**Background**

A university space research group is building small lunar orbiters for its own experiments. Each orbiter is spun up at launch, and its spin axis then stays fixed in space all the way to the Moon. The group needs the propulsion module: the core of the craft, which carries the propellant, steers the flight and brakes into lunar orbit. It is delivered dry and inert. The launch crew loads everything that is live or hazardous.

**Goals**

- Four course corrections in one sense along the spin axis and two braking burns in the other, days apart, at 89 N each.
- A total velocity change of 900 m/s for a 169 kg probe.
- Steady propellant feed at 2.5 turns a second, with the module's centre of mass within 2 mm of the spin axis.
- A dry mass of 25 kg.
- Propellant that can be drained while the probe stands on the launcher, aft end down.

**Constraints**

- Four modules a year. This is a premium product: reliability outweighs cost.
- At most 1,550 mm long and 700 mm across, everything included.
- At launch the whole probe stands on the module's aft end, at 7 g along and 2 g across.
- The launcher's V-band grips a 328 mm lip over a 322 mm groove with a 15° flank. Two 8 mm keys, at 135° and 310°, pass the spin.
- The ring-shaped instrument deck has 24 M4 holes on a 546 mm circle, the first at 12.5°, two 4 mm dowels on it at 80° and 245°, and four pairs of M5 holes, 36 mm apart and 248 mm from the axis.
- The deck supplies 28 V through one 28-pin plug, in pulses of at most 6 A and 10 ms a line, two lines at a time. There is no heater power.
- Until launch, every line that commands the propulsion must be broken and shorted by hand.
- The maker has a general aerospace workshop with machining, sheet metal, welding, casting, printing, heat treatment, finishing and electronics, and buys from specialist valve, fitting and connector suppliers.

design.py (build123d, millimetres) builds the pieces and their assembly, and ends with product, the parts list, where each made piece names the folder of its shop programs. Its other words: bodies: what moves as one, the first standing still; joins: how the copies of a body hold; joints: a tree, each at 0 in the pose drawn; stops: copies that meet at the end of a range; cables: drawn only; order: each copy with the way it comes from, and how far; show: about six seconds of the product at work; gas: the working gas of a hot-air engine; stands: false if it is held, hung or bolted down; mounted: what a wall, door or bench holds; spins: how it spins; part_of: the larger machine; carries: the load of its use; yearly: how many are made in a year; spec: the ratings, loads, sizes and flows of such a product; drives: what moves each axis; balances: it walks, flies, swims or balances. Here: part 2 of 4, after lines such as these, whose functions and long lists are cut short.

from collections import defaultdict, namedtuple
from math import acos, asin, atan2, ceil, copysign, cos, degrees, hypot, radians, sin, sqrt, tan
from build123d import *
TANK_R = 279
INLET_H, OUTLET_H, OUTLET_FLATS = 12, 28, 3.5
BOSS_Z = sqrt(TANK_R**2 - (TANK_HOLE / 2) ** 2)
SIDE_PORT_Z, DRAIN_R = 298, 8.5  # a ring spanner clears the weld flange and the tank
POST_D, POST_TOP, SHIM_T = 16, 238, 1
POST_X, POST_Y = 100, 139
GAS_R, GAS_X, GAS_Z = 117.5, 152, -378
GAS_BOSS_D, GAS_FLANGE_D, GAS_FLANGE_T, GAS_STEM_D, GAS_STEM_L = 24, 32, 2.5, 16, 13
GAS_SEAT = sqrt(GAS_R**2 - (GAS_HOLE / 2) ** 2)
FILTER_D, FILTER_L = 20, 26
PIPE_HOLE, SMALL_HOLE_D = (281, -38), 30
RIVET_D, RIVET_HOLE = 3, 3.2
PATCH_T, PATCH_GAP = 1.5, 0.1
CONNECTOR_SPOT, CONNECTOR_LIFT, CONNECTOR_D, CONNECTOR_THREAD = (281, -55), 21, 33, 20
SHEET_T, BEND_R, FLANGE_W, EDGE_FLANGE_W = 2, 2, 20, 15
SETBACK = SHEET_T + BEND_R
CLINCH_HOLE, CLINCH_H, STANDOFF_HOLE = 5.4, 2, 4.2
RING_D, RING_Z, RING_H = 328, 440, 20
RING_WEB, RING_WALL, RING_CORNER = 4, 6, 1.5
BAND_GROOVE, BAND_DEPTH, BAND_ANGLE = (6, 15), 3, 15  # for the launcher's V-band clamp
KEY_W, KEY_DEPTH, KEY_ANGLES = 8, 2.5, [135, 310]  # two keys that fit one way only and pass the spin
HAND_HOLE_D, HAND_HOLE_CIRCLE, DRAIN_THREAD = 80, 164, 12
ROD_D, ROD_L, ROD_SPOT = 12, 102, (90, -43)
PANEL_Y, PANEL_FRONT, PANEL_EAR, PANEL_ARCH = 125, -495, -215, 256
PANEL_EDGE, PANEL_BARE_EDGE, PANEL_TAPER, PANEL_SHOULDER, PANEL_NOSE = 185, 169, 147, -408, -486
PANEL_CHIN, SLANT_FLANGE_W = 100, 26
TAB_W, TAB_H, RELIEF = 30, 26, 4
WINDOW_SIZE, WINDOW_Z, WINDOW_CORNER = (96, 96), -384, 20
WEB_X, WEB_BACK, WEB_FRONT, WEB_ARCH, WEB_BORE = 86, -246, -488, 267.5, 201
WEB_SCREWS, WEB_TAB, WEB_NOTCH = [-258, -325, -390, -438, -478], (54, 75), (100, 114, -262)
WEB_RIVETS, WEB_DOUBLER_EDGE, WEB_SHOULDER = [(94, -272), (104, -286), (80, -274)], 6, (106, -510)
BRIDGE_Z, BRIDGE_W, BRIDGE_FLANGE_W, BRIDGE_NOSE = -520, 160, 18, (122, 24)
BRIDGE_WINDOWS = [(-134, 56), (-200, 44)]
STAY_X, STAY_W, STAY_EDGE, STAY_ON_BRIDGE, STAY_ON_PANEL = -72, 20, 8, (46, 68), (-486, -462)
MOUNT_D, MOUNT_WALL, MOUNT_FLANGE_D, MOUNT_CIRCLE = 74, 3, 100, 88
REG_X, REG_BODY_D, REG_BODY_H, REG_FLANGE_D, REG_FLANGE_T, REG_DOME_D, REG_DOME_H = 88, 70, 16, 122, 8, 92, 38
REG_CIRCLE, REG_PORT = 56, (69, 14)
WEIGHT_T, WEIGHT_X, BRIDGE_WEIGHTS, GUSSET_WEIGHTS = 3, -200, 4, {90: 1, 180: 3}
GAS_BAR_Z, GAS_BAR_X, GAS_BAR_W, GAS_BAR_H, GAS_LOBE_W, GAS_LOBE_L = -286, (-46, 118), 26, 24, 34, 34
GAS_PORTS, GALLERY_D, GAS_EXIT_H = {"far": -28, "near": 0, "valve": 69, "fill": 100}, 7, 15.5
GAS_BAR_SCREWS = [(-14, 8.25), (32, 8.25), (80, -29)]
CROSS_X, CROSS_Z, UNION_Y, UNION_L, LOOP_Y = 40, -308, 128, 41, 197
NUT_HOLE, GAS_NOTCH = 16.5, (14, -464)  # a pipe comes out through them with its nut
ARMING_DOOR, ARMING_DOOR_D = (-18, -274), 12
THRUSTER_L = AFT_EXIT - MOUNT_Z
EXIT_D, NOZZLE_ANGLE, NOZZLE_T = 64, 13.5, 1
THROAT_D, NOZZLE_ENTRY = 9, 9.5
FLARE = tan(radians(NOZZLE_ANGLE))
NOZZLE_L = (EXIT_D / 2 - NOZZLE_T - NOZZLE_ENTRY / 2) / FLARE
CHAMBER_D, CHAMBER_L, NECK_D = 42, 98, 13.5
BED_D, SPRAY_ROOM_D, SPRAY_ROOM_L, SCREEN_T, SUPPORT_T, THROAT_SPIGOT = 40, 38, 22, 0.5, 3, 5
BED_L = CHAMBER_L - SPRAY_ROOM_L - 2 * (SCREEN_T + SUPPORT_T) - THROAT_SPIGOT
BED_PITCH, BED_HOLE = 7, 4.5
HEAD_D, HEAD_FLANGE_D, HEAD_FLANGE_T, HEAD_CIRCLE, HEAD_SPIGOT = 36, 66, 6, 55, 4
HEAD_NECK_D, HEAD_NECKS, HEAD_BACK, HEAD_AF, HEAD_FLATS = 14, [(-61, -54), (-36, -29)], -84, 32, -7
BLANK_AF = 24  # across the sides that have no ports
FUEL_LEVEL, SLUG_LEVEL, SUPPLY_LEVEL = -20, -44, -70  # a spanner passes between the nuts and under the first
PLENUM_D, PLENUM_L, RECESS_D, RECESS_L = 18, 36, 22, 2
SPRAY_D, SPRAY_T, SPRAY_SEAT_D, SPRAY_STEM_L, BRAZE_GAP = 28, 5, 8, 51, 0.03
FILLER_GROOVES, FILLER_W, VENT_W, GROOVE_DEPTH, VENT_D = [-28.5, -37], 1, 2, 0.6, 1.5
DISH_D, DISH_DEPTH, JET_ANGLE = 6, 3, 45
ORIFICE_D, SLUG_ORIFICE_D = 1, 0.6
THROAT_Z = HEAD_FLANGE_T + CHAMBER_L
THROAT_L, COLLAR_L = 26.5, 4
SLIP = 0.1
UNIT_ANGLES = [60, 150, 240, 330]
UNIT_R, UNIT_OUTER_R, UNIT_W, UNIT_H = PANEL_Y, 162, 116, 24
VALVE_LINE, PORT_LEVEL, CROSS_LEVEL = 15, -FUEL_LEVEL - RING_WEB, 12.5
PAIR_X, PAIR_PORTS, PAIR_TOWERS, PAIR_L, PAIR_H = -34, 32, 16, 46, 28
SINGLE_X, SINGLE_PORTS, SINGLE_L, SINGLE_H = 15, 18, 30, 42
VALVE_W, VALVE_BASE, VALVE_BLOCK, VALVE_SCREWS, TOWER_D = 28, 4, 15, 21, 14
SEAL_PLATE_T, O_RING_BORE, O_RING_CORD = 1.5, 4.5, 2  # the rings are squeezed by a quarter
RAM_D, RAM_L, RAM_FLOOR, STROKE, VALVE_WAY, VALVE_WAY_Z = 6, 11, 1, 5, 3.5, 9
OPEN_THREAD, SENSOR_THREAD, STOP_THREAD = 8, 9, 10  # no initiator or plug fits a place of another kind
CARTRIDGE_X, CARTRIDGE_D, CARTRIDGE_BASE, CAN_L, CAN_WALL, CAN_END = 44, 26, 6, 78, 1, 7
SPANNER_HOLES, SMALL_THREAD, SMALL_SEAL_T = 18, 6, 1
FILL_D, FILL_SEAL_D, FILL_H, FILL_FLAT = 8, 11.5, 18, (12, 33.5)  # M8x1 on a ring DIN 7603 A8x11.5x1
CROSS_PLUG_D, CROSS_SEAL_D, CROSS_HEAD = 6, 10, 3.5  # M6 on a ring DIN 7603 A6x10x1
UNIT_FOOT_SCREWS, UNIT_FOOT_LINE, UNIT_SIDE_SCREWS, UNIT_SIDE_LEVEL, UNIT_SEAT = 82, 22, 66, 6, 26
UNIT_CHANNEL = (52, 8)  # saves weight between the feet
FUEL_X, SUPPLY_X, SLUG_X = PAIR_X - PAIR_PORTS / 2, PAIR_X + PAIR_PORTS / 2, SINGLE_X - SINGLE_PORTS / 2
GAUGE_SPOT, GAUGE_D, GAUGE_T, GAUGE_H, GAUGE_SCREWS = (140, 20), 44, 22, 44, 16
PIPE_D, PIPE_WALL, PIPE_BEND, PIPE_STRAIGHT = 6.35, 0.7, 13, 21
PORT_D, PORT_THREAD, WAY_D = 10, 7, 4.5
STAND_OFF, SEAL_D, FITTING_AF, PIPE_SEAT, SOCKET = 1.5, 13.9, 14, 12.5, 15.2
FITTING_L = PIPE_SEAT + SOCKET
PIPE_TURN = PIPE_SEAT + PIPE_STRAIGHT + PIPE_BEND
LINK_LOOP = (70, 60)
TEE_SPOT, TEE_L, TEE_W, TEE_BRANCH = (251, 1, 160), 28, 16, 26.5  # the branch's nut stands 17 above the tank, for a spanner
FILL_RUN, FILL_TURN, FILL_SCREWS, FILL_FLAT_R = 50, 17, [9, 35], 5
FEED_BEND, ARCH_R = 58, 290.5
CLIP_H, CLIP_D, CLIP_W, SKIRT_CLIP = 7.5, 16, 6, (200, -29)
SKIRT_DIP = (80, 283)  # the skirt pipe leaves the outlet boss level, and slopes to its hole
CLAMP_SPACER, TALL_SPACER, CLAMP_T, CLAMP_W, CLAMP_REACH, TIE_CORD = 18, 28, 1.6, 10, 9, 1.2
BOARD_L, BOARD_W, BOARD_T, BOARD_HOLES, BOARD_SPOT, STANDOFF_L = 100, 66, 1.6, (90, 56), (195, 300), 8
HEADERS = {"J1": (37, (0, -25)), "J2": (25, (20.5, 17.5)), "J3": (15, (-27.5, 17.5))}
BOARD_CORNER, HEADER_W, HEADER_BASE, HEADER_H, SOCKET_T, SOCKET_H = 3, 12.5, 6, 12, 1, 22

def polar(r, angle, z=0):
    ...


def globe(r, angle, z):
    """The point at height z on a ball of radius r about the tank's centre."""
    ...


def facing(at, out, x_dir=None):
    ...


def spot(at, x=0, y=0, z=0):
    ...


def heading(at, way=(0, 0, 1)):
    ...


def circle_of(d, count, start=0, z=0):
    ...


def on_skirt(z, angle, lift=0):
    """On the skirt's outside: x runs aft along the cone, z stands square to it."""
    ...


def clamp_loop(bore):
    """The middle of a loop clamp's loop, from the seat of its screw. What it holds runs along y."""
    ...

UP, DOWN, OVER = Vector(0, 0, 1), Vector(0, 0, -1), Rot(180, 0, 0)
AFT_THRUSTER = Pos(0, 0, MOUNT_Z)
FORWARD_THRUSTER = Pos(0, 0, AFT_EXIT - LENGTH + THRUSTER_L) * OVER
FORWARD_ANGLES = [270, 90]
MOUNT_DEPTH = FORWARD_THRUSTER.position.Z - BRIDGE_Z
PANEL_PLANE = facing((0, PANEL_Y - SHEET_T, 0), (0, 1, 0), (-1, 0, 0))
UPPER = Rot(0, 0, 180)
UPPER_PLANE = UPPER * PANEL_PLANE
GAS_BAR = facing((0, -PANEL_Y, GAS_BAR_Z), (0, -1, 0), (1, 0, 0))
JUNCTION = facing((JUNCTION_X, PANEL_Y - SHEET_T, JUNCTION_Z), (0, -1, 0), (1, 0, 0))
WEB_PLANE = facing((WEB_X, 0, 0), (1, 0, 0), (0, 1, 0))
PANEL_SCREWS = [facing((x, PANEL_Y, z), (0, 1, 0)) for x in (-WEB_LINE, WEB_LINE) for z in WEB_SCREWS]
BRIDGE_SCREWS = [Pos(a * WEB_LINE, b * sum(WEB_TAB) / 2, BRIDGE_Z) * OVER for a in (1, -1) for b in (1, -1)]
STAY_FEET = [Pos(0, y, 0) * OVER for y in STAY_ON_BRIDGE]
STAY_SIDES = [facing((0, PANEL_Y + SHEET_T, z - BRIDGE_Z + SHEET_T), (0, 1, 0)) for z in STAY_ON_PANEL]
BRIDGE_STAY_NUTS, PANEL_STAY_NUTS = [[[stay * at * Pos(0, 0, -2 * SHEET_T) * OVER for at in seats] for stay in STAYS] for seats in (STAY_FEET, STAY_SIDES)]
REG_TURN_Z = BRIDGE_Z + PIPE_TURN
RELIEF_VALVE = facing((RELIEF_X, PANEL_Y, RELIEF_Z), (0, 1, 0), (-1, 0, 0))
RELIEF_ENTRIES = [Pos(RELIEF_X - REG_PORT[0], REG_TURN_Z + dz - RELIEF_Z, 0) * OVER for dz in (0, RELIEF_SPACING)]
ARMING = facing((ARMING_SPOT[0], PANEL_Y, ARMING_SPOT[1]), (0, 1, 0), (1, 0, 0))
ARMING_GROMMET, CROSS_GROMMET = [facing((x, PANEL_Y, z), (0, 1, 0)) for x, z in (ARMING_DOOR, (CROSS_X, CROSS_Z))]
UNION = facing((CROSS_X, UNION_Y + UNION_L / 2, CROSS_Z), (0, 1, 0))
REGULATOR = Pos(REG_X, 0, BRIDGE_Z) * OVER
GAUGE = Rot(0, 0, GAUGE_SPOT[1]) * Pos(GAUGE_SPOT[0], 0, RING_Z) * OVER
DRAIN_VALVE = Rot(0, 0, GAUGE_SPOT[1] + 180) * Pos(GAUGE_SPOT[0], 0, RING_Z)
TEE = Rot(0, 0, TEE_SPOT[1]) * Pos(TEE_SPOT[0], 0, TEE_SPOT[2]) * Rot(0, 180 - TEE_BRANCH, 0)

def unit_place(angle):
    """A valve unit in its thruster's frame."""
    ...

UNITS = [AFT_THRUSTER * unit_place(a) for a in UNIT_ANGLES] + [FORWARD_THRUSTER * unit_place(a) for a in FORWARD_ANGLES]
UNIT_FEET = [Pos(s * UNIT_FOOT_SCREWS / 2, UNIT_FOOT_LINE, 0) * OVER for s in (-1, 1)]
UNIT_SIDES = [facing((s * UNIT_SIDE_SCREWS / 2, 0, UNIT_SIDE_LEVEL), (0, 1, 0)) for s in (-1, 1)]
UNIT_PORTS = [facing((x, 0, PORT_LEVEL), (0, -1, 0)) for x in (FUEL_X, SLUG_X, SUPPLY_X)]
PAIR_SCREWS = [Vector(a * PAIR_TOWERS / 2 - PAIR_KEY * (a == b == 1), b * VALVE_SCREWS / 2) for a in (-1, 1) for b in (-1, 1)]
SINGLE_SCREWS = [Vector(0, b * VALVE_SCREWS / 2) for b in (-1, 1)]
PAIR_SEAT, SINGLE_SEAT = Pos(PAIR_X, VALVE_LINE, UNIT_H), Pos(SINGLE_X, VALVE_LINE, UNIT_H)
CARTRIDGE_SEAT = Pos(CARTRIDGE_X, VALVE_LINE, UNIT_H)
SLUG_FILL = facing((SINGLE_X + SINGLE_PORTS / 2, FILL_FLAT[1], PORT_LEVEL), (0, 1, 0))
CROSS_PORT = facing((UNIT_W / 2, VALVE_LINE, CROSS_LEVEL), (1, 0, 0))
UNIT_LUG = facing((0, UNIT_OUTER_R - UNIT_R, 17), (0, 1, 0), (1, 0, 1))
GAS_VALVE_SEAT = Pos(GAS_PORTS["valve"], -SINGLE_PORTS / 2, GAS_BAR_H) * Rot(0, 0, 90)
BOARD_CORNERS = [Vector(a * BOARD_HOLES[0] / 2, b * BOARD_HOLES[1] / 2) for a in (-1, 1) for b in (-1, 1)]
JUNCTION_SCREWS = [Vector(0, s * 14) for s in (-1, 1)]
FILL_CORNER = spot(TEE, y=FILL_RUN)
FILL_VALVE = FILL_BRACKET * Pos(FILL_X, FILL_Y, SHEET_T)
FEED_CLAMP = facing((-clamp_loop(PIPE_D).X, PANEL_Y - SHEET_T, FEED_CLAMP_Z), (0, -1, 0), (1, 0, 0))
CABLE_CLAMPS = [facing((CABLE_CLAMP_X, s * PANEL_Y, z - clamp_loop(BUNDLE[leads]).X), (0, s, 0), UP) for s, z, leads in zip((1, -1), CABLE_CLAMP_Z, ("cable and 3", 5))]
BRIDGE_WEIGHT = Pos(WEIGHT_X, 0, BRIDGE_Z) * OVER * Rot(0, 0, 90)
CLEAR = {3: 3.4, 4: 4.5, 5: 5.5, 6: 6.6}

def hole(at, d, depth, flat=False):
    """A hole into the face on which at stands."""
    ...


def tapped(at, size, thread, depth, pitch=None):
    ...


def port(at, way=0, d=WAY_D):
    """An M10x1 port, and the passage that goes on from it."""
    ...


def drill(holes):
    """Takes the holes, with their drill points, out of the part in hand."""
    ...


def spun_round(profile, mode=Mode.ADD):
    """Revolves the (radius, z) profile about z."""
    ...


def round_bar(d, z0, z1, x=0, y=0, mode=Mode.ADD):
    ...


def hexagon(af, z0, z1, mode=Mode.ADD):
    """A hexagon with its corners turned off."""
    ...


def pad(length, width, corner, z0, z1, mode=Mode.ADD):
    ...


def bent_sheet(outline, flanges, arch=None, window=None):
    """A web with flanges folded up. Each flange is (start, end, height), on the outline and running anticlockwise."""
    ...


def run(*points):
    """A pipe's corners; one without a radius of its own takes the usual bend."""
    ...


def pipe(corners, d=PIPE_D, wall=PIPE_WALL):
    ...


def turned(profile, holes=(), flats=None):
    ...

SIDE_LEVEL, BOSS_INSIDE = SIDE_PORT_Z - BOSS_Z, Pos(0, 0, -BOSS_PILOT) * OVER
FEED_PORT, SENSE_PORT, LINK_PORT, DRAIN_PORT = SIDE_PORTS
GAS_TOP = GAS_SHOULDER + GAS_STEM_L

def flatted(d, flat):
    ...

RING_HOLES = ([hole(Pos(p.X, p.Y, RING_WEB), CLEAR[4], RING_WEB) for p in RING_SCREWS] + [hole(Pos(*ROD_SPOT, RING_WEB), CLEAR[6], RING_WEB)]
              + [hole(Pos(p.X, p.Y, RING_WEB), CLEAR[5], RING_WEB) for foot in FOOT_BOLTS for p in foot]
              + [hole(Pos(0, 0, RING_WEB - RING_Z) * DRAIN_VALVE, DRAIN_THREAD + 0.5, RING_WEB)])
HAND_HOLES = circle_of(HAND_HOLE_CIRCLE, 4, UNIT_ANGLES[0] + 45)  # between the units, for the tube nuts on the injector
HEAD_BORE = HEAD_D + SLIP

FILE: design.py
BAND_ROOT, BAND_RISE = RING_D / 2 - BAND_DEPTH, BAND_DEPTH * tan(radians(BAND_ANGLE))
BAND = [(RING_D / 2, BAND_GROOVE[0]), (RING_D / 2, BAND_GROOVE[1] + BAND_RISE), (BAND_ROOT, BAND_GROOVE[1]), (BAND_ROOT, BAND_GROOVE[0])]


def make_end_ring():
    """The separation flange: the launcher's clamp band draws the sloping lip down onto its own, and lets go when it is cut."""
    with BuildPart() as part:
        round_bar(RING_D, 0, RING_H)
        round_bar(RING_D - 2 * RING_WALL, RING_WEB, RING_H, mode=Mode.SUBTRACT)
        fillet([e for e in part.edges().filter_by(GeomType.CIRCLE) if abs(e.center().Z - RING_WEB) < 0.01], RING_CORNER)
        spun_round(BAND, Mode.SUBTRACT)
        with Locations(*(Rot(0, 0, a) * Pos(RING_D / 2, 0, RING_H) for a in KEY_ANGLES)):
            Box(4 * RING_WALL, KEY_W, 2 * KEY_DEPTH, mode=Mode.SUBTRACT)
        round_bar(HEAD_BORE, 0, RING_WEB, mode=Mode.SUBTRACT)
        for p in HAND_HOLES:
            round_bar(HAND_HOLE_D, 0, RING_WEB, p.X, p.Y, Mode.SUBTRACT)
        drill(RING_HOLES)
    return part.part


ROD = [(0, 0), (ROD_D / 2 - 0.5, 0), (ROD_D / 2, 0.5), (ROD_D / 2, ROD_L - 3), (ROD_D / 2 - 3, ROD_L), (0, ROD_L)]
ROD_HOLES = [tapped(OVER, 6, 10, 12)]


def make_rod():
    return turned(ROD, ROD_HOLES)


# ---------------------------------------------------------------- top frame
# Two panels, two cross webs and the bridge with its stays make a closed box. A panel lies with x across the frame and y along the thrust line; its flanges point outward.

PANEL_SEAT = -POST_TOP - SETBACK
PANEL_TABS = [((x + TAB_W / 2, PANEL_SEAT), (x - TAB_W / 2, PANEL_SEAT), TAB_H) for x in (POST_X, -POST_X)]
LONG_EDGE = ((SETBACK - PANEL_EDGE, PANEL_EAR), (SETBACK - PANEL_EDGE, PANEL_NOSE), EDGE_FLANGE_W + SHEET_T)
SLANT_EDGE = ((PANEL_EDGE - SETBACK, PANEL_SHOULDER), (PANEL_TAPER - SETBACK, PANEL_EAR), SLANT_FLANGE_W)


def panel_outline(short_side, notch=()):
    ear, root = POST_X + TAB_W / 2 + RELIEF, PANEL_SEAT - 3
    foot = [(ear, PANEL_EAR), (ear, root), (ear - RELIEF, root), *PANEL_TABS[0][:2], (POST_X - TAB_W / 2, root)]
    return [*LONG_EDGE[:2], (-PANEL_BARE_EDGE, PANEL_FRONT), *notch, (PANEL_CHIN, PANEL_FRONT), *short_side, *foot, *[(-x, y) for x, y in reversed(foot)]]


def panel_holes(plane, stay_nuts):
    """What both panels have: the feet, the spheres' stems, the cross webs, the stay, the valve unit and the cross pipe."""
    outside = lambda x, z: Pos(-x, z, SHEET_T)
    unit = PANEL_PLANE.inverse() * UNITS[4]
    return ([hole(PANEL_PLANE.inverse() * Pos(x, POST_Y, -POST_TOP), CLEAR[6], 3) for x in (POST_X, -POST_X)]
            + [hole(outside(x, GAS_Z), GAS_STEM_D + 0.5, 3) for x in (GAS_X, -GAS_X)] + [hole(Pos(spot(plane.inverse(), CROSS_X).X, CROSS_Z, SHEET_T), NUT_HOLE, 3)]
            + [hole(PANEL_PLANE.inverse() * at, CLEAR[4], 3) for at in PANEL_SCREWS] + [hole(plane.inverse() * at, CLINCH_HOLE, 3) for at in stay_nuts]
            + [hole(unit * at * OVER, NUT_HOLE, 3) for at in UNIT_PORTS] + [hole(unit * at, CLINCH_HOLE, 3) for at in UNIT_SIDES])


def panel_window():
    """Lets a hand and a spanner into the frame"""
    with BuildSketch(mode=Mode.PRIVATE) as window, Locations((0, WINDOW_Z)):
        RectangleRounded(*WINDOW_SIZE, WINDOW_CORNER)
    return window.sketch


LOWER_PANEL = panel_outline([(PANEL_BARE_EDGE, PANEL_SHOULDER), (PANEL_BARE_EDGE, PANEL_EAR)])
LOWER_FLANGES = [*PANEL_TABS, LONG_EDGE]
LOWER_HOLES = (panel_holes(PANEL_PLANE, PANEL_STAY_NUTS[0]) + [hole(PANEL_PLANE.inverse() * ARMING_GROMMET, ARMING_DOOR_D, 3)]
               + [hole(PANEL_PLANE.inverse() * JUNCTION * Pos(p), CLEAR[4], 3) for p in JUNCTION_SCREWS]
               + [hole(PANEL_PLANE.inverse() * RELIEF_VALVE * at * OVER, NUT_HOLE, 3) for at in RELIEF_ENTRIES]
               + [hole(PANEL_PLANE.inverse() * ARMING, CONNECTOR_THREAD + 0.5, 3)]
               + [hole(PANEL_PLANE.inverse() * FEED_CLAMP, CLEAR[4], 3), hole(PANEL_PLANE.inverse() * CABLE_CLAMPS[0], CLINCH_HOLE, 3)])
NOTCH_SIDE = [(GAS_NOTCH[0] / 2, PANEL_FRONT), (GAS_NOTCH[0] / 2, GAS_NOTCH[1] - 4), (GAS_NOTCH[0] / 2 - 4, GAS_NOTCH[1])]
UPPER_PANEL = panel_outline(SLANT_EDGE[:2], [(GAS_PORTS["valve"] + s * x, z) for s in (-1, 1) for x, z in NOTCH_SIDE[::-s]])
UPPER_FLANGES = [SLANT_EDGE, *PANEL_TABS, LONG_EDGE]
UPPER_HOLES = (panel_holes(UPPER_PLANE, PANEL_STAY_NUTS[1])
               + [hole(UPPER_PLANE.inverse() * GAS_BAR * Pos(*p), CLINCH_HOLE, 3) for p in GAS_BAR_SCREWS] + [hole(UPPER_PLANE.inverse() * CABLE_CLAMPS[1], CLINCH_HOLE, 3)])


def make_lower_panel():
    with BuildPart() as part:
        bent_sheet(LOWER_PANEL, LOWER_FLANGES, PANEL_ARCH, panel_window())
        drill(LOWER_HOLES)
    return part.part


def make_upper_panel():
    with BuildPart() as part:
        bent_sheet(UPPER_PANEL, UPPER_FLANGES, PANEL_ARCH, panel_window())
        drill(UPPER_HOLES)
    return part.part


# A cross web lies with x across the frame and y along the thrust line; a sphere stands through it.
WEB_SIDE, WEB_SEAT, WEB_STEP = PANEL_Y - SHEET_T - SETBACK, BRIDGE_Z + SHEET_T + SETBACK, BRIDGE_Z + BRIDGE_FLANGE_W + 4
WEB_HALF = [(WEB_TAB[0], WEB_SEAT + 4), (WEB_TAB[0], WEB_SEAT), (WEB_TAB[1], WEB_SEAT), (WEB_TAB[1], WEB_STEP), (BRIDGE_W / 2 + 2, WEB_STEP),
            (BRIDGE_W / 2 + 2, BRIDGE_Z), (WEB_SHOULDER[0], BRIDGE_Z), (WEB_SIDE, WEB_SHOULDER[1]), (WEB_SIDE, WEB_FRONT), (WEB_SIDE, WEB_BACK)]
PIPE_NOTCH = [(WEB_NOTCH[1], WEB_BACK), (WEB_NOTCH[1], WEB_NOTCH[2] + 4), (WEB_NOTCH[1] - 4, WEB_NOTCH[2]), (WEB_NOTCH[0] + 4, WEB_NOTCH[2]),
              (WEB_NOTCH[0], WEB_NOTCH[2] + 4), (WEB_NOTCH[0], WEB_BACK)]
WEB_MIRRORED = [(-x, y) for x, y in reversed(WEB_HALF)]
CROSS_WEB = WEB_HALF + PIPE_NOTCH + WEB_MIRRORED
WEB_FLANGES = [(*edge, FLANGE_W) for edge in (WEB_HALF[1:3], WEB_MIRRORED[-3:-1], WEB_HALF[-2:], WEB_MIRRORED[:2])]
WEB_NUTS = [turn * at * Pos(0, 0, -2 * SHEET_T) * OVER for turn, side in ((Pos(), PANEL_SCREWS[len(WEB_SCREWS):]), (UPPER, PANEL_SCREWS[:len(WEB_SCREWS)])) for at in side]
TAB_NUTS = [at * Pos(0, 0, -2 * SHEET_T) * OVER for at in BRIDGE_SCREWS[:2]]
WEB_DOUBLERS = [Pos(0, 0, -PATCH_T), Rot(0, 180, 0)]
WEB_HOLES = ([hole(Pos(0, GAS_Z, SHEET_T), WEB_BORE, 3)] + [hole(WEB_PLANE.inverse() * at, CLINCH_HOLE, 3) for at in WEB_NUTS + TAB_NUTS]
             + [hole(Pos(s * x, y, SHEET_T), RIVET_HOLE, 3) for s in (1, -1) for x, y in WEB_RIVETS])


def make_cross_web():
    """Braces the panels against sway, from the feet to the bridge."""
    with BuildPart() as part:
        bent_sheet(CROSS_WEB, WEB_FLANGES, WEB_ARCH)
        drill(WEB_HOLES)
    return part.part


def web_doubler_outline():
    with BuildSketch(mode=Mode.PRIVATE) as outline:
        Polygon(*reversed(WEB_RIVETS), align=None)
        offset(amount=WEB_DOUBLER_EDGE)
    return outline.sketch


def make_web_doubler():
    """Behind three rivets, where a foot's load enters the cross web"""
    outline = web_doubler_outline()
    with BuildPart() as part:
        extrude(outline, PATCH_T, dir=UP)
        for x, y in WEB_RIVETS:
            round_bar(RIVET_HOLE, 0, PATCH_T, x, y, Mode.SUBTRACT)
    return part.part


# The bridge is a channel that lies on its front face, with the regulator on its nose and the balance weights on its tail.
BRIDGE = Pos(0, 0, BRIDGE_Z)
BRIDGE_SIDE, BRIDGE_TAIL, BRIDGE_SHOULDER = BRIDGE_W / 2 - SETBACK, WEIGHT_X - BOARD_W / 2, WEB_X + FLANGE_W
BRIDGE_PLAN = [(BRIDGE_TAIL, -BRIDGE_SIDE), (BRIDGE_SHOULDER, -BRIDGE_SIDE), (BRIDGE_NOSE[0], -BRIDGE_NOSE[1]), BRIDGE_NOSE, (BRIDGE_SHOULDER, BRIDGE_SIDE), (BRIDGE_TAIL, BRIDGE_SIDE)]
BRIDGE_FLANGES = [(*BRIDGE_PLAN[:2], BRIDGE_FLANGE_W), (*BRIDGE_PLAN[4:], BRIDGE_FLANGE_W)]
MOUNT_SCREWS, REG_SCREWS = circle_of(MOUNT_CIRCLE, 4, 45), [polar(REG_CIRCLE / 2, a) for a in (-90, -30, 30, 90)]
REG_PORTS = [Pos(REG_PORT[0] - REG_X, s * REG_PORT[1], 0) * OVER for s in (1, -1)]
BRIDGE_NUTS = [BRIDGE * Pos(p.X, p.Y, SHEET_T) for p in MOUNT_SCREWS] + sum(BRIDGE_STAY_NUTS, [])
BRIDGE_HOLES = ([hole(Pos(x, 0, 0) * OVER, d, 3) for x, d in [(0, MOUNT_D + 0.5), *BRIDGE_WINDOWS]] + [hole(BRIDGE.inverse() * at, CLINCH_HOLE, 3) for at in BRIDGE_NUTS]
                + [hole(BRIDGE.inverse() * REGULATOR * at * OVER, NUT_HOLE, 3) for at in REG_PORTS]
                + [hole(BRIDGE.inverse() * at, CLEAR[4], 3) for at in BRIDGE_SCREWS + [REGULATOR * Pos(p) for p in REG_SCREWS] + [BRIDGE_WEIGHT * Pos(c) for c in BOARD_CORNERS]])


def make_bridge():
    with BuildPart() as part:
        bent_sheet(BRIDGE_PLAN, BRIDGE_FLANGES)
        drill(BRIDGE_HOLES)
    return part.part


STAY_START, STAY_FOLD = STAY_ON_BRIDGE[0] - STAY_EDGE, PANEL_Y + SHEET_T - SETBACK
STAY = [(-STAY_W / 2, STAY_START), (STAY_W / 2, STAY_START), (STAY_W / 2, STAY_FOLD), (-STAY_W / 2, STAY_FOLD)]
STAY_FLANGES = [(*STAY[2:], STAY_SIDES[-1].position.Z + STAY_EDGE)]
STAY_HOLES = [hole(at, CLEAR[4], 3) for at in STAY_FEET + STAY_SIDES]


def make_bridge_stay():
    """Holds the bridge along the panels, the way in which the cross webs bend"""
    with BuildPart() as part:
        bent_sheet(STAY, STAY_FLANGES)
        drill(STAY_HOLES)
    return part.part


MOUNT_TOP = MOUNT_DEPTH + RING_WEB
MOUNT = [(HEAD_BORE / 2, -RING_WEB), (MOUNT_D / 2 - 1, -RING_WEB), (MOUNT_D / 2, 1 - RING_WEB), (MOUNT_D / 2, MOUNT_DEPTH), (MOUNT_FLANGE_D / 2, MOUNT_DEPTH),
         (MOUNT_FLANGE_D / 2, MOUNT_TOP), (MOUNT_D / 2 - MOUNT_WALL + 1, MOUNT_TOP), (MOUNT_D / 2 - MOUNT_WALL, MOUNT_TOP - 1), (MOUNT_D / 2 - MOUNT_WALL, 0),
         (HEAD_BORE / 2 + 0.5, 0), (HEAD_BORE / 2, -0.5)]
FLANGE_SCREWS = circle_of(HEAD_CIRCLE, 4, 45)
MOUNT_HOLES = ([hole(Pos(p.X, p.Y, -RING_WEB) * OVER, CLEAR[4], RING_WEB + 1) for p in FLANGE_SCREWS]
               + [hole(Pos(p.X, p.Y, MOUNT_TOP), CLEAR[4], RING_WEB + 1) for p in MOUNT_SCREWS])


def make_thruster_mount():
    return turned(MOUNT, MOUNT_HOLES)


def make_balance_weight():
    """Stacked on the far side at both ends, against regulator, pipes and harness; it takes the holes that each gusset has for the board"""
    with BuildPart() as part:
        pad(BOARD_L, BOARD_W, BOARD_CORNER, 0, WEIGHT_T)
        for c in BOARD_CORNERS:
            round_bar(CLEAR[4], 0, WEIGHT_T, c.X, c.Y, Mode.SUBTRACT)
    return part.part


# One gallery joins both spheres, the fill valves and the gas transducer; the gas valve leads from it through a filter to the regulator.
# All its ports face outward or along the panel, so that every tube nut is made up, lock-wired and retightened from outside the frame.
GAS_BAR_ENDS = [facing((x, 0, GAS_BAR_H / 2), (s, 0, 0)) for x, s in zip(GAS_BAR_X, (-1, 1))]
GAS_BAR_ABOVE = [Pos(GAS_PORTS[p], 0, GAS_BAR_H) for p in ("far", "near", "fill")]
GAS_BAR_EXIT = facing((GAS_PORTS["valve"], -GAS_LOBE_L, GAS_EXIT_H), (0, -1, 0))
GAS_BAR_TOP_HOLES = ([h for at in GAS_BAR_ABOVE for h in port(at)] + [hole(GAS_VALVE_SEAT * Pos(s * SINGLE_PORTS / 2, 0, 0), VALVE_WAY, GAS_BAR_H / 2 + 2) for s in (-1, 1)]
                     + [tapped(GAS_VALVE_SEAT * Pos(p), 3, 7, 8.5) for p in SINGLE_SCREWS] + [hole(Pos(*p, GAS_BAR_H), CLEAR[4], GAS_BAR_H) for p in GAS_BAR_SCREWS])
GAS_BAR_END_HOLES = [h for at in GAS_BAR_ENDS for h in port(at, (GAS_BAR_X[1] - GAS_BAR_X[0]) / 2 + 1, GALLERY_D)] + port(GAS_BAR_EXIT, GAS_LOBE_L - SINGLE_PORTS + 1)


def gas_bar_outline():
    with BuildSketch(mode=Mode.PRIVATE) as outline:
        with Locations((sum(GAS_BAR_X) / 2, 0)):
            Rectangle(GAS_BAR_X[1] - GAS_BAR_X[0], GAS_BAR_W)
        with Locations((GAS_PORTS["valve"], -GAS_LOBE_L / 2)):
            Rectangle(GAS_LOBE_W, GAS_LOBE_L)
        fillet(outline.vertices().filter_by(lambda v: abs(v.Y + GAS_BAR_W / 2) < 1 and GAS_BAR_X[0] < v.X < GAS_BAR_X[1] - 1), 8.5)
        fillet(outline.vertices().filter_by(lambda v: v.Y < 1 - GAS_LOBE_L or min(abs(v.X - x) for x in GAS_BAR_X) < 1), 5)
    return outline.sketch


def make_gas_manifold():
    outline = gas_bar_outline()
    with BuildPart() as part:
        extrude(outline, GAS_BAR_H)
        drill(GAS_BAR_TOP_HOLES + GAS_BAR_END_HOLES)
    return part.part


# ---------------------------------------------------------------- thrusters

HEAD_FACE = HEAD_FLANGE_T + HEAD_SPIGOT
HEAD_PILOT = (SPRAY_ROOM_D - SLIP) / 2
HEAD_GROOVES = [p for a, b in HEAD_NECKS for p in ((HEAD_D / 2, a), (HEAD_NECK_D / 2, a), (HEAD_NECK_D / 2, b), (HEAD_D / 2, b))]
HEAD_STEM = [(HEAD_D / 2 - 1, HEAD_BACK), (HEAD_D / 2, HEAD_BACK + 1), *HEAD_GROOVES, (HEAD_D / 2, 0), (HEAD_FLANGE_D / 2, 0)]
HEAD_FRONT = [(HEAD_FLANGE_D / 2, HEAD_FLANGE_T), (HEAD_PILOT, HEAD_FLANGE_T), (HEAD_PILOT, HEAD_FACE - 0.5), (HEAD_PILOT - 0.5, HEAD_FACE)]
HEAD_PLENUM = [(RECESS_D / 2, HEAD_FACE), (RECESS_D / 2, HEAD_FACE - RECESS_L), (PLENUM_D / 2, HEAD_FACE - RECESS_L), (PLENUM_D / 2, HEAD_FACE - PLENUM_L)]
HEAD = [(0, HEAD_BACK), *HEAD_STEM, *HEAD_FRONT, *HEAD_PLENUM, (0, HEAD_FACE - PLENUM_L)]
AFT_SQUARE, FORWARD_SQUARE = [(HEAD_AF, af, HEAD_BACK, HEAD_FLATS) for af in (HEAD_AF, BLANK_AF)]
SUPPLY_PORT = Pos(0, 0, HEAD_BACK) * OVER
SUPPLY_HOLES = port(SUPPLY_PORT, SUPPLY_LEVEL - HEAD_BACK + 2)
SPRAY_SEAT = hole(Pos(0, 0, HEAD_FACE - PLENUM_L), SPRAY_SEAT_D, 21)
VENT_Z = sum(HEAD_NECKS[1]) / 2
VENT = hole(facing(polar(HEAD_NECK_D / 2, 45, VENT_Z), polar(1, 45)), VENT_D, (HEAD_NECK_D - SPRAY_SEAT_D) / 2 + 0.5)


def head_ports(angle):
    """Fuel in, slug in and supply out, one behind the other."""
    return [facing(polar(HEAD_AF / 2, angle, z), polar(1, angle)) for z in (FUEL_LEVEL, SLUG_LEVEL, SUPPLY_LEVEL)]


def head_holes(burns):
    """The fuel port is tapped right through into the plenum."""
    ports = []
    for k in range(burns):
        fuel, slug, supply = head_ports(360 * k / burns)
        ports += [tapped(fuel, PORT_D, 11, 12.5, 1), *port(slug, 13.5, VALVE_WAY), *port(supply, 14.5, VALVE_WAY)]
    return ports + [VENT] + [tapped(Pos(p.X, p.Y, HEAD_FLANGE_T), 4, HEAD_FLANGE_T + 1.5, HEAD_FLANGE_T + 3) for p in FLANGE_SCREWS]


def make_aft_injector():
    """Four burns. The necks keep the chamber's heat from the slug ports and the supply hub"""
    return turned(HEAD, SUPPLY_HOLES + [SPRAY_SEAT] + head_holes(len(UNIT_ANGLES)), AFT_SQUARE)


def make_forward_injector():
    """Two burns"""
    return turned(HEAD, SUPPLY_HOLES + [SPRAY_SEAT] + head_holes(len(FORWARD_ANGLES)), FORWARD_SQUARE)


DISH_FLOOR, DISH_FLARE = SPRAY_T - DISH_DEPTH, DISH_DEPTH / tan(radians(JET_ANGLE))
DISH = [(DISH_D / 2 + DISH_FLARE, SPRAY_T), (DISH_D / 2, DISH_FLOOR)]
SPRAY_STEM_R = SPRAY_SEAT_D / 2 - BRAZE_GAP
SPRAY_STEM = [(SPRAY_STEM_R - 0.5, -SPRAY_STEM_L), (SPRAY_STEM_R, 0.5 - SPRAY_STEM_L), (SPRAY_STEM_R, 0), (SPRAY_D / 2, 0)]
SPRAY_FACE = [(SPRAY_D / 2, SPRAY_T - 0.5), (SPRAY_D / 2 - 0.5, SPRAY_T)]
STEM_GROOVES = [(z - HEAD_FACE - w / 2, z - HEAD_FACE + w / 2) for z, w in [*((z, FILLER_W) for z in FILLER_GROOVES), (VENT_Z, VENT_W)]]
SPRAY_BORE = hole(Pos(0, 0, -SPRAY_STEM_L) * OVER, WAY_D, SPRAY_STEM_L - 1)
JET = Pos((DISH_D + DISH_FLARE) / 2, 0, SPRAY_T - DISH_DEPTH / 2) * Rot(0, -JET_ANGLE, 0)
SPRAY_ORIFICES = [hole(Rot(0, 0, a) * JET, ORIFICE_D, SPRAY_T + 1) for a in (0, 90, 180, 270)] + [hole(Pos(0, 0, DISH_FLOOR), SLUG_ORIFICE_D, DISH_FLOOR + 1)]


def make_spray_insert():
    """Four fuel jets leave square to the dish. They strike each other and the slug's jet 10 mm before the bed, and spread over it as a spray.
    Two plain braze lands part fuel from oxidiser, each with a groove for a ring of nickel filler. The groove between them is open to the
    outside through the injector's vent: each land is helium tested from there, and a leak at one cannot reach the other liquid"""
    with BuildPart() as part:
        spun_round([(0, -SPRAY_STEM_L), *SPRAY_STEM, *SPRAY_FACE, *DISH, (0, DISH_FLOOR)])
        for a, b in STEM_GROOVES:
            spun_round([(SPRAY_STEM_R - GROOVE_DEPTH, a), (SPRAY_SEAT_D, a), (SPRAY_SEAT_D, b), (SPRAY_STEM_R - GROOVE_DEPTH, b)], Mode.SUBTRACT)
        drill([SPRAY_BORE] + SPRAY_ORIFICES)
    return part.part


CHAMBER = [(SPRAY_ROOM_D / 2, 0), (CHAMBER_D / 2, 0), (CHAMBER_D / 2, CHAMBER_L), (BED_D / 2, CHAMBER_L), (BED_D / 2, SPRAY_ROOM_L), (SPRAY_ROOM_D / 2, SPRAY_ROOM_L)]


def make_chamber():
    return turned(CHAMBER)


SOCKET_FLOOR = THRUSTER_L - NOZZLE_L - NOZZLE_T - THROAT_Z
SOCKET_R = NOZZLE_ENTRY / 2 + NOZZLE_T / cos(radians(NOZZLE_ANGLE)) - NOZZLE_T * FLARE + SLIP / 2
THROAT_START = SOCKET_FLOOR - (NOZZLE_ENTRY - THROAT_D) / 2 / FLARE
THROAT_PILOT = (BED_D - SLIP) / 2

THROAT_OUTSIDE = [(THROAT_PILOT - 0.3, -THROAT_SPIGOT), (THROAT_PILOT, 0.3 - THROAT_SPIGOT), (THROAT_PILOT, 0), (CHAMBER_D / 2, 0),
                  (CHAMBER_D / 2, 1), (CHAMBER_D / 2 - 1.5, 4.5), (NECK_D / 2, THROAT_L - COLLAR_L), (NECK_D / 2, THROAT_L)]
THROAT_SOCKET = [(SOCKET_R + (THROAT_L - SOCKET_FLOOR) * FLARE, THROAT_L), (SOCKET_R, SOCKET_FLOOR), (NOZZLE_ENTRY / 2, SOCKET_FLOOR), (THROAT_D / 2, THROAT_START)]
THROAT_INSIDE = [(THROAT_D / 2, THROAT_START - 1), (BED_D / 2 - 1.5, 1), (BED_D / 2 - 1.5, -THROAT_SPIGOT)]


def make_throat():
    return turned(THROAT_OUTSIDE + THROAT_SOCKET + THROAT_INSIDE)


NOZZLE_MOUTH = EXIT_D / 2 - NOZZLE_T


def make_nozzle():
    entry, mouth, wall = Vector(NOZZLE_ENTRY / 2, 0), Vector(NOZZLE_MOUTH, NOZZLE_L), polar(NOZZLE_T, -NOZZLE_ANGLE)
    with BuildPart() as part:
        with BuildSketch(Plane.XZ):
            with BuildLine():
                Polyline(entry + wall, mouth + wall, mouth, entry, entry + polar(NOZZLE_T, -90))
                CenterArc(entry, NOZZLE_T, -90, 90 - NOZZLE_ANGLE)
            make_face()
        revolve(axis=Axis.Z)
    return part.part


BED_HOLES = [Vector(0, 0)] + circle_of(2 * BED_PITCH, 6) + circle_of(4 * BED_PITCH, 12)
BED_DISC = BED_D - 0.4


def perforated(diameter, height):
    with BuildPart() as part:
        with BuildSketch():
            Circle(diameter / 2)
            with Locations(*BED_HOLES):
                Circle(BED_HOLE / 2, mode=Mode.SUBTRACT)
        extrude(amount=height)
    return part.part


def make_bed_support():
    """One at each end of the bed, behind its screen"""
    return perforated(BED_DISC, SUPPORT_T)


def make_catalyst_bed():
    return perforated(BED_D, BED_L)


def make_bed_screen():
    with BuildPart() as part:
        with BuildSketch():
            Circle(BED_DISC / 2)
            with Locations(*[p for p in GridLocations(3.5, 3.5, 11, 11).local_locations if p.position.length < BED_D / 2 - 4]):
                Rectangle(2.6, 2.6, mode=Mode.SUBTRACT)
        extrude(amount=SCREEN_T)
    return part.part


# ---------------------------------------------------------------- valve units

UNIT_RISERS = [FUEL_X, SUPPLY_X, SLUG_X, SLUG_X + SINGLE_PORTS]
UNIT_TOP_HOLES = ([hole(Pos(x, VALVE_LINE, UNIT_H), VALVE_WAY, UNIT_H - CROSS_LEVEL + 1) for x in UNIT_RISERS] + port(CARTRIDGE_SEAT)
                  + [tapped(PAIR_SEAT * Pos(p), 3, 7, 8.5) for p in PAIR_SCREWS] + [tapped(SINGLE_SEAT * Pos(p), 3, 7, 8.5) for p in SINGLE_SCREWS])
UNIT_FOOT_HOLES = [tapped(at, 4, 9.5, 11) for at in UNIT_FEET]
UNIT_BACK = UNIT_OUTER_R - UNIT_R
UNIT_SIDE_HOLES = ([h for at in UNIT_SIDES for h in (hole(at * Pos(0, 0, UNIT_BACK), 8, UNIT_BACK - UNIT_SEAT, flat=True), hole(at * Pos(0, 0, UNIT_BACK), CLEAR[4], UNIT_BACK))]
                   + [tapped(UNIT_LUG, 3, 6, 7.5)])
UNIT_PORT_HOLES = ([h for at in UNIT_PORTS for h in port(at, VALVE_LINE + 1, 4)]
                   + [tapped(SLUG_FILL, FILL_D, SMALL_THREAD + 1.5, SMALL_THREAD + 3, 1), hole(SLUG_FILL, 3, FILL_FLAT[1] - VALVE_LINE)]
                   + [tapped(CROSS_PORT, CROSS_PLUG_D, SMALL_THREAD + 1, SMALL_THREAD + 2.5), hole(CROSS_PORT, 3, UNIT_W / 2 - UNIT_RISERS[-1] + 1)])


def unit_outline():
    with BuildSketch(mode=Mode.PRIVATE) as outline:
        Rectangle(UNIT_W, 2 * UNIT_BACK, align=(Align.CENTER, Align.MIN))
        with Locations((0, -UNIT_R)):
            Circle(UNIT_OUTER_R, mode=Mode.INTERSECT)
        fillet(outline.vertices().filter_by(lambda v: abs(v.X) > UNIT_W / 2 - 1), 2)
    return outline.sketch


def make_unit_manifold():
    """Supply, valve pair, fuel out; cartridge, slug valve, slug out. The bellows is filled through a valve on the flat of the outer face"""
    outline = unit_outline()
    with BuildPart() as part:
        extrude(outline, UNIT_H)
        Box(UNIT_CHANNEL[0], 2 * UNIT_W, 2 * UNIT_CHANNEL[1], mode=Mode.SUBTRACT)
        with Locations(FILL_FLAT):
            Box(UNIT_W, UNIT_BACK, UNIT_H, align=Align.MIN, mode=Mode.SUBTRACT)
        drill(UNIT_TOP_HOLES + UNIT_FOOT_HOLES + UNIT_SIDE_HOLES + UNIT_PORT_HOLES)
    return part.part


VALVE_CORNER = 4
O_RING_D = O_RING_BORE + 2 * O_RING_CORD


def flange_holes(ports, screws, way):
    return [(Vector(s * ports / 2, 0), way) for s in (-1, 1)] + [(p, CLEAR[3]) for p in screws]


def valve_flange(length, ports, screws, height, way=VALVE_WAY):
    pad(length, VALVE_W, VALVE_CORNER, 0, height)
    for p, d in flange_holes(ports, screws, way):
        round_bar(d, 0, height, p.X, p.Y, Mode.SUBTRACT)


def make_pair_seal_plate():
    """Holds an O-ring round each port and sets its squeeze"""
    with BuildPart() as part:
        valve_flange(PAIR_L, PAIR_PORTS, PAIR_SCREWS, SEAL_PLATE_T, O_RING_D)
    return part.part


def make_single_seal_plate():
    with BuildPart() as part:
        valve_flange(SINGLE_L, SINGLE_PORTS, SINGLE_SCREWS, SEAL_PLATE_T, O_RING_D)
    return part.part


CAN_SEAT = STAND_OFF + CARTRIDGE_BASE
CAN_PILOT = (CARTRIDGE_D - SLIP) / 2 - CAN_WALL
BELLOWS_SEAT, BELLOWS_D, BELLOWS_BORE = CAN_SEAT + 3, 22.5, 15.5
BASE_STEM = [(PORT_D / 2 - 0.7, -PORT_THREAD), (PORT_D / 2, 0.7 - PORT_THREAD), (PORT_D / 2, STAND_OFF), (CARTRIDGE_D / 2, STAND_OFF)]
BASE_TOP = [(CARTRIDGE_D / 2, CAN_SEAT), (CAN_PILOT, CAN_SEAT), (CAN_PILOT, BELLOWS_SEAT - 0.3), (CAN_PILOT - 0.3, BELLOWS_SEAT),
            ((BELLOWS_BORE - SLIP) / 2, BELLOWS_SEAT), ((BELLOWS_BORE - SLIP) / 2, BELLOWS_SEAT + 2)]
BASE_BORE = hole(Pos(0, 0, -PORT_THREAD) * OVER, 3, PORT_THREAD + BELLOWS_SEAT + 3)


def make_cartridge_base():
    return turned([(0, -PORT_THREAD), *BASE_STEM, *BASE_TOP, (0, BELLOWS_SEAT + 2)], [BASE_BORE])


CAN = [(0, CAN_L - CAN_END), (CARTRIDGE_D / 2 - CAN_WALL, CAN_L - CAN_END), (CARTRIDGE_D / 2 - CAN_WALL, 0), (CARTRIDGE_D / 2, 0),
       (CARTRIDGE_D / 2, CAN_L - 2), (CARTRIDGE_D / 2 - 2, CAN_L), (0, CAN_L)]
CAN_HOLE = tapped(Pos(0, 0, CAN_L), FILL_D, CAN_END + 2, CAN_END + 4, 1)
CAN_SPANNER_HOLES = [hole(Pos(p), 3, 4) for p in circle_of(SPANNER_HOLES, 2, z=CAN_L)]


def make_cartridge_can():
    """Holds the nitrogen that squeezes the bellows: 26 bar at first, 12 bar when 11 cm3 have left. It is tightened with a pin spanner"""
    return turned(CAN, [CAN_HOLE] + CAN_SPANNER_HOLES)


# ---------------------------------------------------------------- pipes


def into(at, turn=PIPE_TURN):
    """A pipe's end in the fitting that stands on this port, and the first corner beyond it."""
    return [spot(at, z=PIPE_SEAT), spot(at, z=turn)]


def unit_pipe(index, first, second):
    """From the injector to a valve unit, with its two bends at the given distances from the thrust line."""
    start, end = into(head_ports(0)[index])[0], into(unit_place(0) * UNIT_PORTS[index])[0]
    return run(start, Vector(first, start.Y, start.Z), Vector(second, end.Y, end.Z), end)


def over_tank(start, *aims):
    """Corners for a pipe whose straights all pass the tank at the clips' height, each heading for its aim."""
    corners = [start]
    for aim in aims:
        here = corners[-1]
        step = sum(acos((TANK_R + CLIP_H) / r) for r in (here.length, ARCH_R))
        corners.append((here.normalized() * cos(step) + here.cross(aim).cross(here).normalized() * sin(step)) * ARCH_R)
    return corners


NEAR_TURN, FAR_TURN = HEAD_AF / 2 + PIPE_TURN, UNIT_R - PIPE_TURN
FUEL_PIPE, SLUG_PIPE, SUPPLY_PIPE = unit_pipe(0, NEAR_TURN, NEAR_TURN), unit_pipe(1, NEAR_TURN - 8, FAR_TURN + 8), unit_pipe(2, FAR_TURN, FAR_TURN)
OUTLET, INLET = Pos(0, 0, BOSS_Z) * Rot(0, 0, PIPE_HOLE[1]), OVER * Pos(0, 0, BOSS_Z)
INLET_PORT = INLET * Pos(0, 0, INLET_H)
LINK_END, LINK_TURN = into(AFT_THRUSTER * SUPPLY_PORT)
LINK_RISE = LINK_TURN.Z - BOSS_Z
LINK_PIPE = run(into(OUTLET * LINK_PORT)[0], spot(OUTLET, -LINK_LOOP[0], 0, SIDE_LEVEL), spot(OUTLET, -LINK_LOOP[0], -LINK_LOOP[1], LINK_RISE),
                spot(OUTLET, 0, -LINK_LOOP[1], LINK_RISE), LINK_TURN, LINK_END)
GAUGE_PORT = GAUGE * Pos(0, 0, GAUGE_H + GAUGE_D / 2 + 3)
SENSE_PIPE = run(*into(OUTLET * SENSE_PORT, 60), polar(*GAUGE_SPOT, SIDE_PORT_Z), into(GAUGE_PORT)[0])
DRAIN_PIPE = run(*into(OUTLET * DRAIN_PORT, 60), spot(DRAIN_VALVE, z=SIDE_PORT_Z - RING_Z), into(DRAIN_VALVE * OVER)[0])
TEE_PORTS = [facing((0, -TEE_L / 2, 0), (0, -1, 0)), facing((0, TEE_L / 2, 0), (0, 1, 0)), Pos(0, 0, TEE_L / 2)]
CLIP_CENTRE, CLIP_UP, SKIRT_WAY = on_skirt(*SKIRT_CLIP, CLIP_H).position, heading(on_skirt(*SKIRT_CLIP)), polar(1, PIPE_HOLE[1])
SKIRT_KNEE, SKIRT_TURN = polar(SKIRT_DIP[0], PIPE_HOLE[1], SIDE_PORT_Z), polar((CLIP_CENTRE - UP * SKIRT_DIP[1]).dot(CLIP_UP) / SKIRT_WAY.dot(CLIP_UP), PIPE_HOLE[1], SKIRT_DIP[1])
SKIRT_RUN = (CLIP_CENTRE - SKIRT_TURN).normalized()
SKIRT_PIPE = run(into(OUTLET * FEED_PORT)[0], SKIRT_KNEE, SKIRT_TURN, CLIP_CENTRE + SKIRT_RUN * 24, *reversed(into(TEE * TEE_PORTS[0], 38)))
FILL_PIPE = run(into(TEE * TEE_PORTS[1])[0], FILL_CORNER, into(FILL_VALVE)[0])
FEED_END, FEED_TURN = into(FORWARD_THRUSTER * SUPPLY_PORT)
FEED_Y = PANEL_Y - SHEET_T - CLAMP_SPACER - clamp_loop(PIPE_D).Z
FEED_ARCH = over_tank(spot(TEE, z=FEED_BEND), globe(TANK_R, 4.5, -5), globe(TANK_R, 6, -105), globe(TANK_R, 21, -182), globe(TANK_R, 36, -218))
FEED_PIPE = run(into(TEE * TEE_PORTS[2])[0], *zip(FEED_ARCH, (50, 180, 100, 100, 50)), Vector(0, FEED_Y, -292), Vector(0, FEED_Y, FEED_TURN.Z), FEED_TURN, FEED_END)
FEED_LOWS = [(a - (b - a) * a.dot(b - a) / (b - a).length ** 2, b - a) for a, b in zip(FEED_ARCH, FEED_ARCH[1:])]
FEED_CLIPS = [facing(low, low, way) for low, way in FEED_LOWS]
SPHERES = [facing((GAS_X, 0, GAS_Z), (0, 1, 0)), facing((-GAS_X, 0, GAS_Z), (0, -1, 0))]
SPHERE_PORT = Pos(0, 0, GAS_SEAT + GAS_TOP)
FILTER_PORT = Pos(0, 0, STAND_OFF + FILTER_L)
FAR_ENTRY, NEAR_ENTRY, FILL_ENTRY, GAS_EXIT = [GAS_BAR * at for at in (*GAS_BAR_ABOVE, GAS_BAR_EXIT)]
UNION_PORTS = [UNION * turn * Pos(0, 0, UNION_L / 2 - FITTING_L) for turn in (Pos(), OVER)]
NEAR_GAS_PIPE = run(*into(SPHERES[0] * SPHERE_PORT * FILTER_PORT, PIPE_TURN + 1), Vector(CROSS_X, LOOP_Y, CROSS_Z), into(UNION_PORTS[0])[0])
CROSS_PIPE = run(*into(NEAR_ENTRY), Vector(CROSS_X, into(NEAR_ENTRY)[1].Y, CROSS_Z), into(UNION_PORTS[1])[0])
FAR_GAS_PIPE = run(*into(SPHERES[1] * SPHERE_PORT * FILTER_PORT), spot(FAR_ENTRY, z=59), into(FAR_ENTRY)[0])
HIGH_END = into(GAS_EXIT * FILTER_PORT)[0]
HIGH_PIPE = run(HIGH_END, Vector(HIGH_END.X, HIGH_END.Y, REG_TURN_Z), *reversed(into(REGULATOR * REG_PORTS[0])))
RELIEF_IN, RELIEF_OUT = [into(RELIEF_VALVE * at) for at in RELIEF_ENTRIES]
REGULATED_PIPE = run(*into(REGULATOR * REG_PORTS[1]), RELIEF_IN[0])
INLET_END, INLET_TURN = into(INLET_PORT)
LOW_PIPE = run(*RELIEF_OUT, Vector(45, RELIEF_OUT[1].Y, -410), Vector(45, RELIEF_OUT[1].Y, INLET_TURN.Z), INLET_TURN, INLET_END)


def make_fuel_pipe():
    return pipe(FUEL_PIPE)


def make_slug_pipe():
    return pipe(SLUG_PIPE)


def make_supply_pipe():
    return pipe(SUPPLY_PIPE)


def make_sense_pipe():
    return pipe(SENSE_PIPE)


def make_skirt_pipe():
    return pipe(SKIRT_PIPE)


def make_fill_pipe():
    return pipe(FILL_PIPE)


def make_feed_pipe():
    return pipe(FEED_PIPE)


def make_near_gas_pipe():
    return pipe(NEAR_GAS_PIPE)


def make_cross_pipe():
    """Takes the near sphere's gas through both panels; its two nuts stand outside them"""
    return pipe(CROSS_PIPE)


def make_far_gas_pipe():
    return pipe(FAR_GAS_PIPE)


def make_high_pressure_pipe():
    return pipe(HIGH_PIPE)


def make_regulated_pipe():
    return pipe(REGULATED_PIPE)


def make_low_pressure_pipe():
    return pipe(LOW_PIPE)


def make_link_pipe():
    """Its loop takes up the tolerances and the growth between tank and injector"""
    return pipe(LINK_PIPE)


def make_drain_pipe():
    return pipe(DRAIN_PIPE)


def make_firing_board():
    with BuildPart() as part:
        pad(BOARD_L, BOARD_W, BOARD_CORNER, 0, BOARD_T)
        for c in BOARD_CORNERS + [Vector(centre) + p for pins, centre in HEADERS.values() for p in jack_screws(pins)]:
            round_bar(3.2, 0, BOARD_T, c.X, c.Y, Mode.SUBTRACT)
    return part.part


# ---------------------------------------------------------------- bought units


def sealed_stem():
    round_bar(PORT_D, -PORT_THREAD, 0)
    round_bar(SEAL_D, 0, STAND_OFF)


def tube_nut():
    round_bar(11, STAND_OFF + 5, FITTING_L)
    hexagon(FITTING_AF, FITTING_L - 12.7, FITTING_L - 2)
    round_bar(PIPE_D, PIPE_SEAT, FITTING_L, mode=Mode.SUBTRACT)


def make_tube_fitting():
    with BuildPart() as part:
        sealed_stem()
        hexagon(FITTING_AF, STAND_OFF, STAND_OFF + 5)
        tube_nut()
        round_bar(WAY_D, -PORT_THREAD, FITTING_L, mode=Mode.SUBTRACT)
    return part.part


def make_drain_valve():
    """A bulkhead valve: its tube nut stands before the end ring and its cap within the rim"""
    with BuildPart() as part:
        hexagon(17, 0, STAND_OFF + 5)
        tube_nut()
        round_bar(DRAIN_THREAD, -11, 0)
        round_bar(10, 1 - RING_H, -11)
    return part.part


def make_cross_plug():
    """Its head crushes a soft ring on the manifold's end face"""
    with BuildPart() as part:
        round_bar(CROSS_PLUG_D, 0.5 - SMALL_THREAD, 0)
        round_bar(CROSS_SEAL_D, 0, SMALL_SEAL_T + CROSS_HEAD)
        chamfer(part.edges().sort_by(Axis.Z)[-1], 0.5)
        hexagon(4, SMALL_SEAL_T + 0.5, SMALL_SEAL_T + CROSS_HEAD, Mode.SUBTRACT)
    return part.part


def make_port_plug():
    with BuildPart() as part:
        sealed_stem()
        hexagon(FITTING_AF, STAND_OFF, STAND_OFF + 3)
    return part.part


def make_slug_fill_valve():
    """Sealing ring, body hexagon, hose nipple and cap. The needle seats metal to metal, and the cap is a second seal"""
    with BuildPart() as part:
        round_bar(FILL_D, -SMALL_THREAD, 0)
        round_bar(FILL_SEAL_D, 0, SMALL_SEAL_T)
        hexagon(12, SMALL_SEAL_T, 6)
        round_bar(FILL_D, 6, 9)
        hexagon(11, 9, FILL_H - 2)
        round_bar(9, FILL_H - 2, FILL_H)
        chamfer(part.edges().sort_by(Axis.Z)[-1], 1)
        round_bar(2, -SMALL_THREAD, 4, mode=Mode.SUBTRACT)
    return part.part


def make_gas_filter():
    top = STAND_OFF + FILTER_L
    with BuildPart() as part:
        sealed_stem()
        hexagon(17, STAND_OFF, STAND_OFF + 7)
        round_bar(FILTER_D, STAND_OFF + 7, top)
        chamfer(part.edges().sort_by(Axis.Z)[-1], 2)
        drill(port(FILTER_PORT, top + PORT_THREAD))
    return part.part


Y_FORK = 26
Y_PORTS = [Pos(0, 0, Y_FORK) * Rot(0, s * 30, 0) * Pos(0, 0, 23) for s in (-1, 1)]


def make_y_fitting():
    with BuildPart() as part:
        sealed_stem()
        hexagon(19, STAND_OFF, Y_FORK + 4)
        for at in Y_PORTS:
            with Locations(at * Pos(0, 0, -11)):
                Cylinder(7.5, 22)
        drill([hole(Pos(0, 0, -PORT_THREAD) * OVER, WAY_D, PORT_THREAD + Y_FORK)] + [h for at in Y_PORTS for h in port(at, 22, 4)])
    return part.part


def make_gas_fill_valve():
    with BuildPart() as part:
        sealed_stem()
        hexagon(FITTING_AF, STAND_OFF, 7)
        round_bar(11, 7, 9)
        hexagon(15, 9, 17)
    return part.part


def make_fuel_fill_valve():
    """A bulkhead valve with a flat on its thread: tube nut on one side of the bracket, lock nut and cap on the other."""
    shank = flatted(DRAIN_THREAD, FILL_FLAT_R)
    with BuildPart() as part:
        hexagon(17, 0, STAND_OFF + 5)
        tube_nut()
        extrude(shank, -11)
        round_bar(8, -13, -11)
        hexagon(9, -22, -13)
    return part.part


def make_union():
    with BuildPart() as part:
        round_bar(11, -UNION_L / 2, UNION_L / 2)
        for z0, z1 in ((2 - UNION_L / 2, 12.7 - UNION_L / 2), (-3, 3), (UNION_L / 2 - 12.7, UNION_L / 2 - 2)):
            hexagon(FITTING_AF, z0, z1)
        for s in (-1, 1):
            round_bar(PIPE_D, s * (UNION_L / 2 - SOCKET), s * UNION_L / 2, mode=Mode.SUBTRACT)
        round_bar(WAY_D, -UNION_L, UNION_L, mode=Mode.SUBTRACT)
    return part.part


def make_fuel_tee():
    with BuildPart() as part:
        Box(TEE_W, TEE_L, TEE_W)
        chamfer(part.edges().filter_by(Axis.Y), 3)
        round_bar(TEE_W - 1, 0, TEE_L / 2)
        for at in TEE_PORTS:
            drill([hole(at, PORT_D, PORT_THREAD + 1.5, flat=True), hole(at, WAY_D, TEE_L / 2 + 1, flat=True)])
    return part.part


RAM_TOP = RAM_FLOOR + STROKE + RAM_L


def valve_body(length, ports, screws, towers, height):
    with BuildPart() as part:
        valve_flange(length, ports, screws, VALVE_BASE)
        pad(length - 3, TOWER_D + 0.6, 2, VALVE_BASE, VALVE_BLOCK)
        for x, size in towers:
            round_bar(TOWER_D, VALVE_BLOCK, height, x)
            round_bar(RAM_D + 0.05, RAM_FLOOR, RAM_TOP, x, mode=Mode.SUBTRACT)
            round_bar(3, RAM_TOP, height, x, mode=Mode.SUBTRACT)
            round_bar(size, height - 7, height, x, mode=Mode.SUBTRACT)
        for s in (-1, 1):
            round_bar(VALVE_WAY, 0, VALVE_WAY_Z + 2.5, s * ports / 2, mode=Mode.SUBTRACT)
        with Locations((0, 0, VALVE_WAY_Z)):
            Cylinder(VALVE_WAY / 2 - 0.25, ports, rotation=(0, 90, 0), mode=Mode.SUBTRACT)
    return part.part


PAIR_SOCKETS = [(-PAIR_TOWERS / 2, STOP_THREAD), (PAIR_TOWERS / 2, OPEN_THREAD)]


def make_valve_pair():
    return valve_body(PAIR_L, PAIR_PORTS, PAIR_SCREWS, PAIR_SOCKETS, PAIR_H)
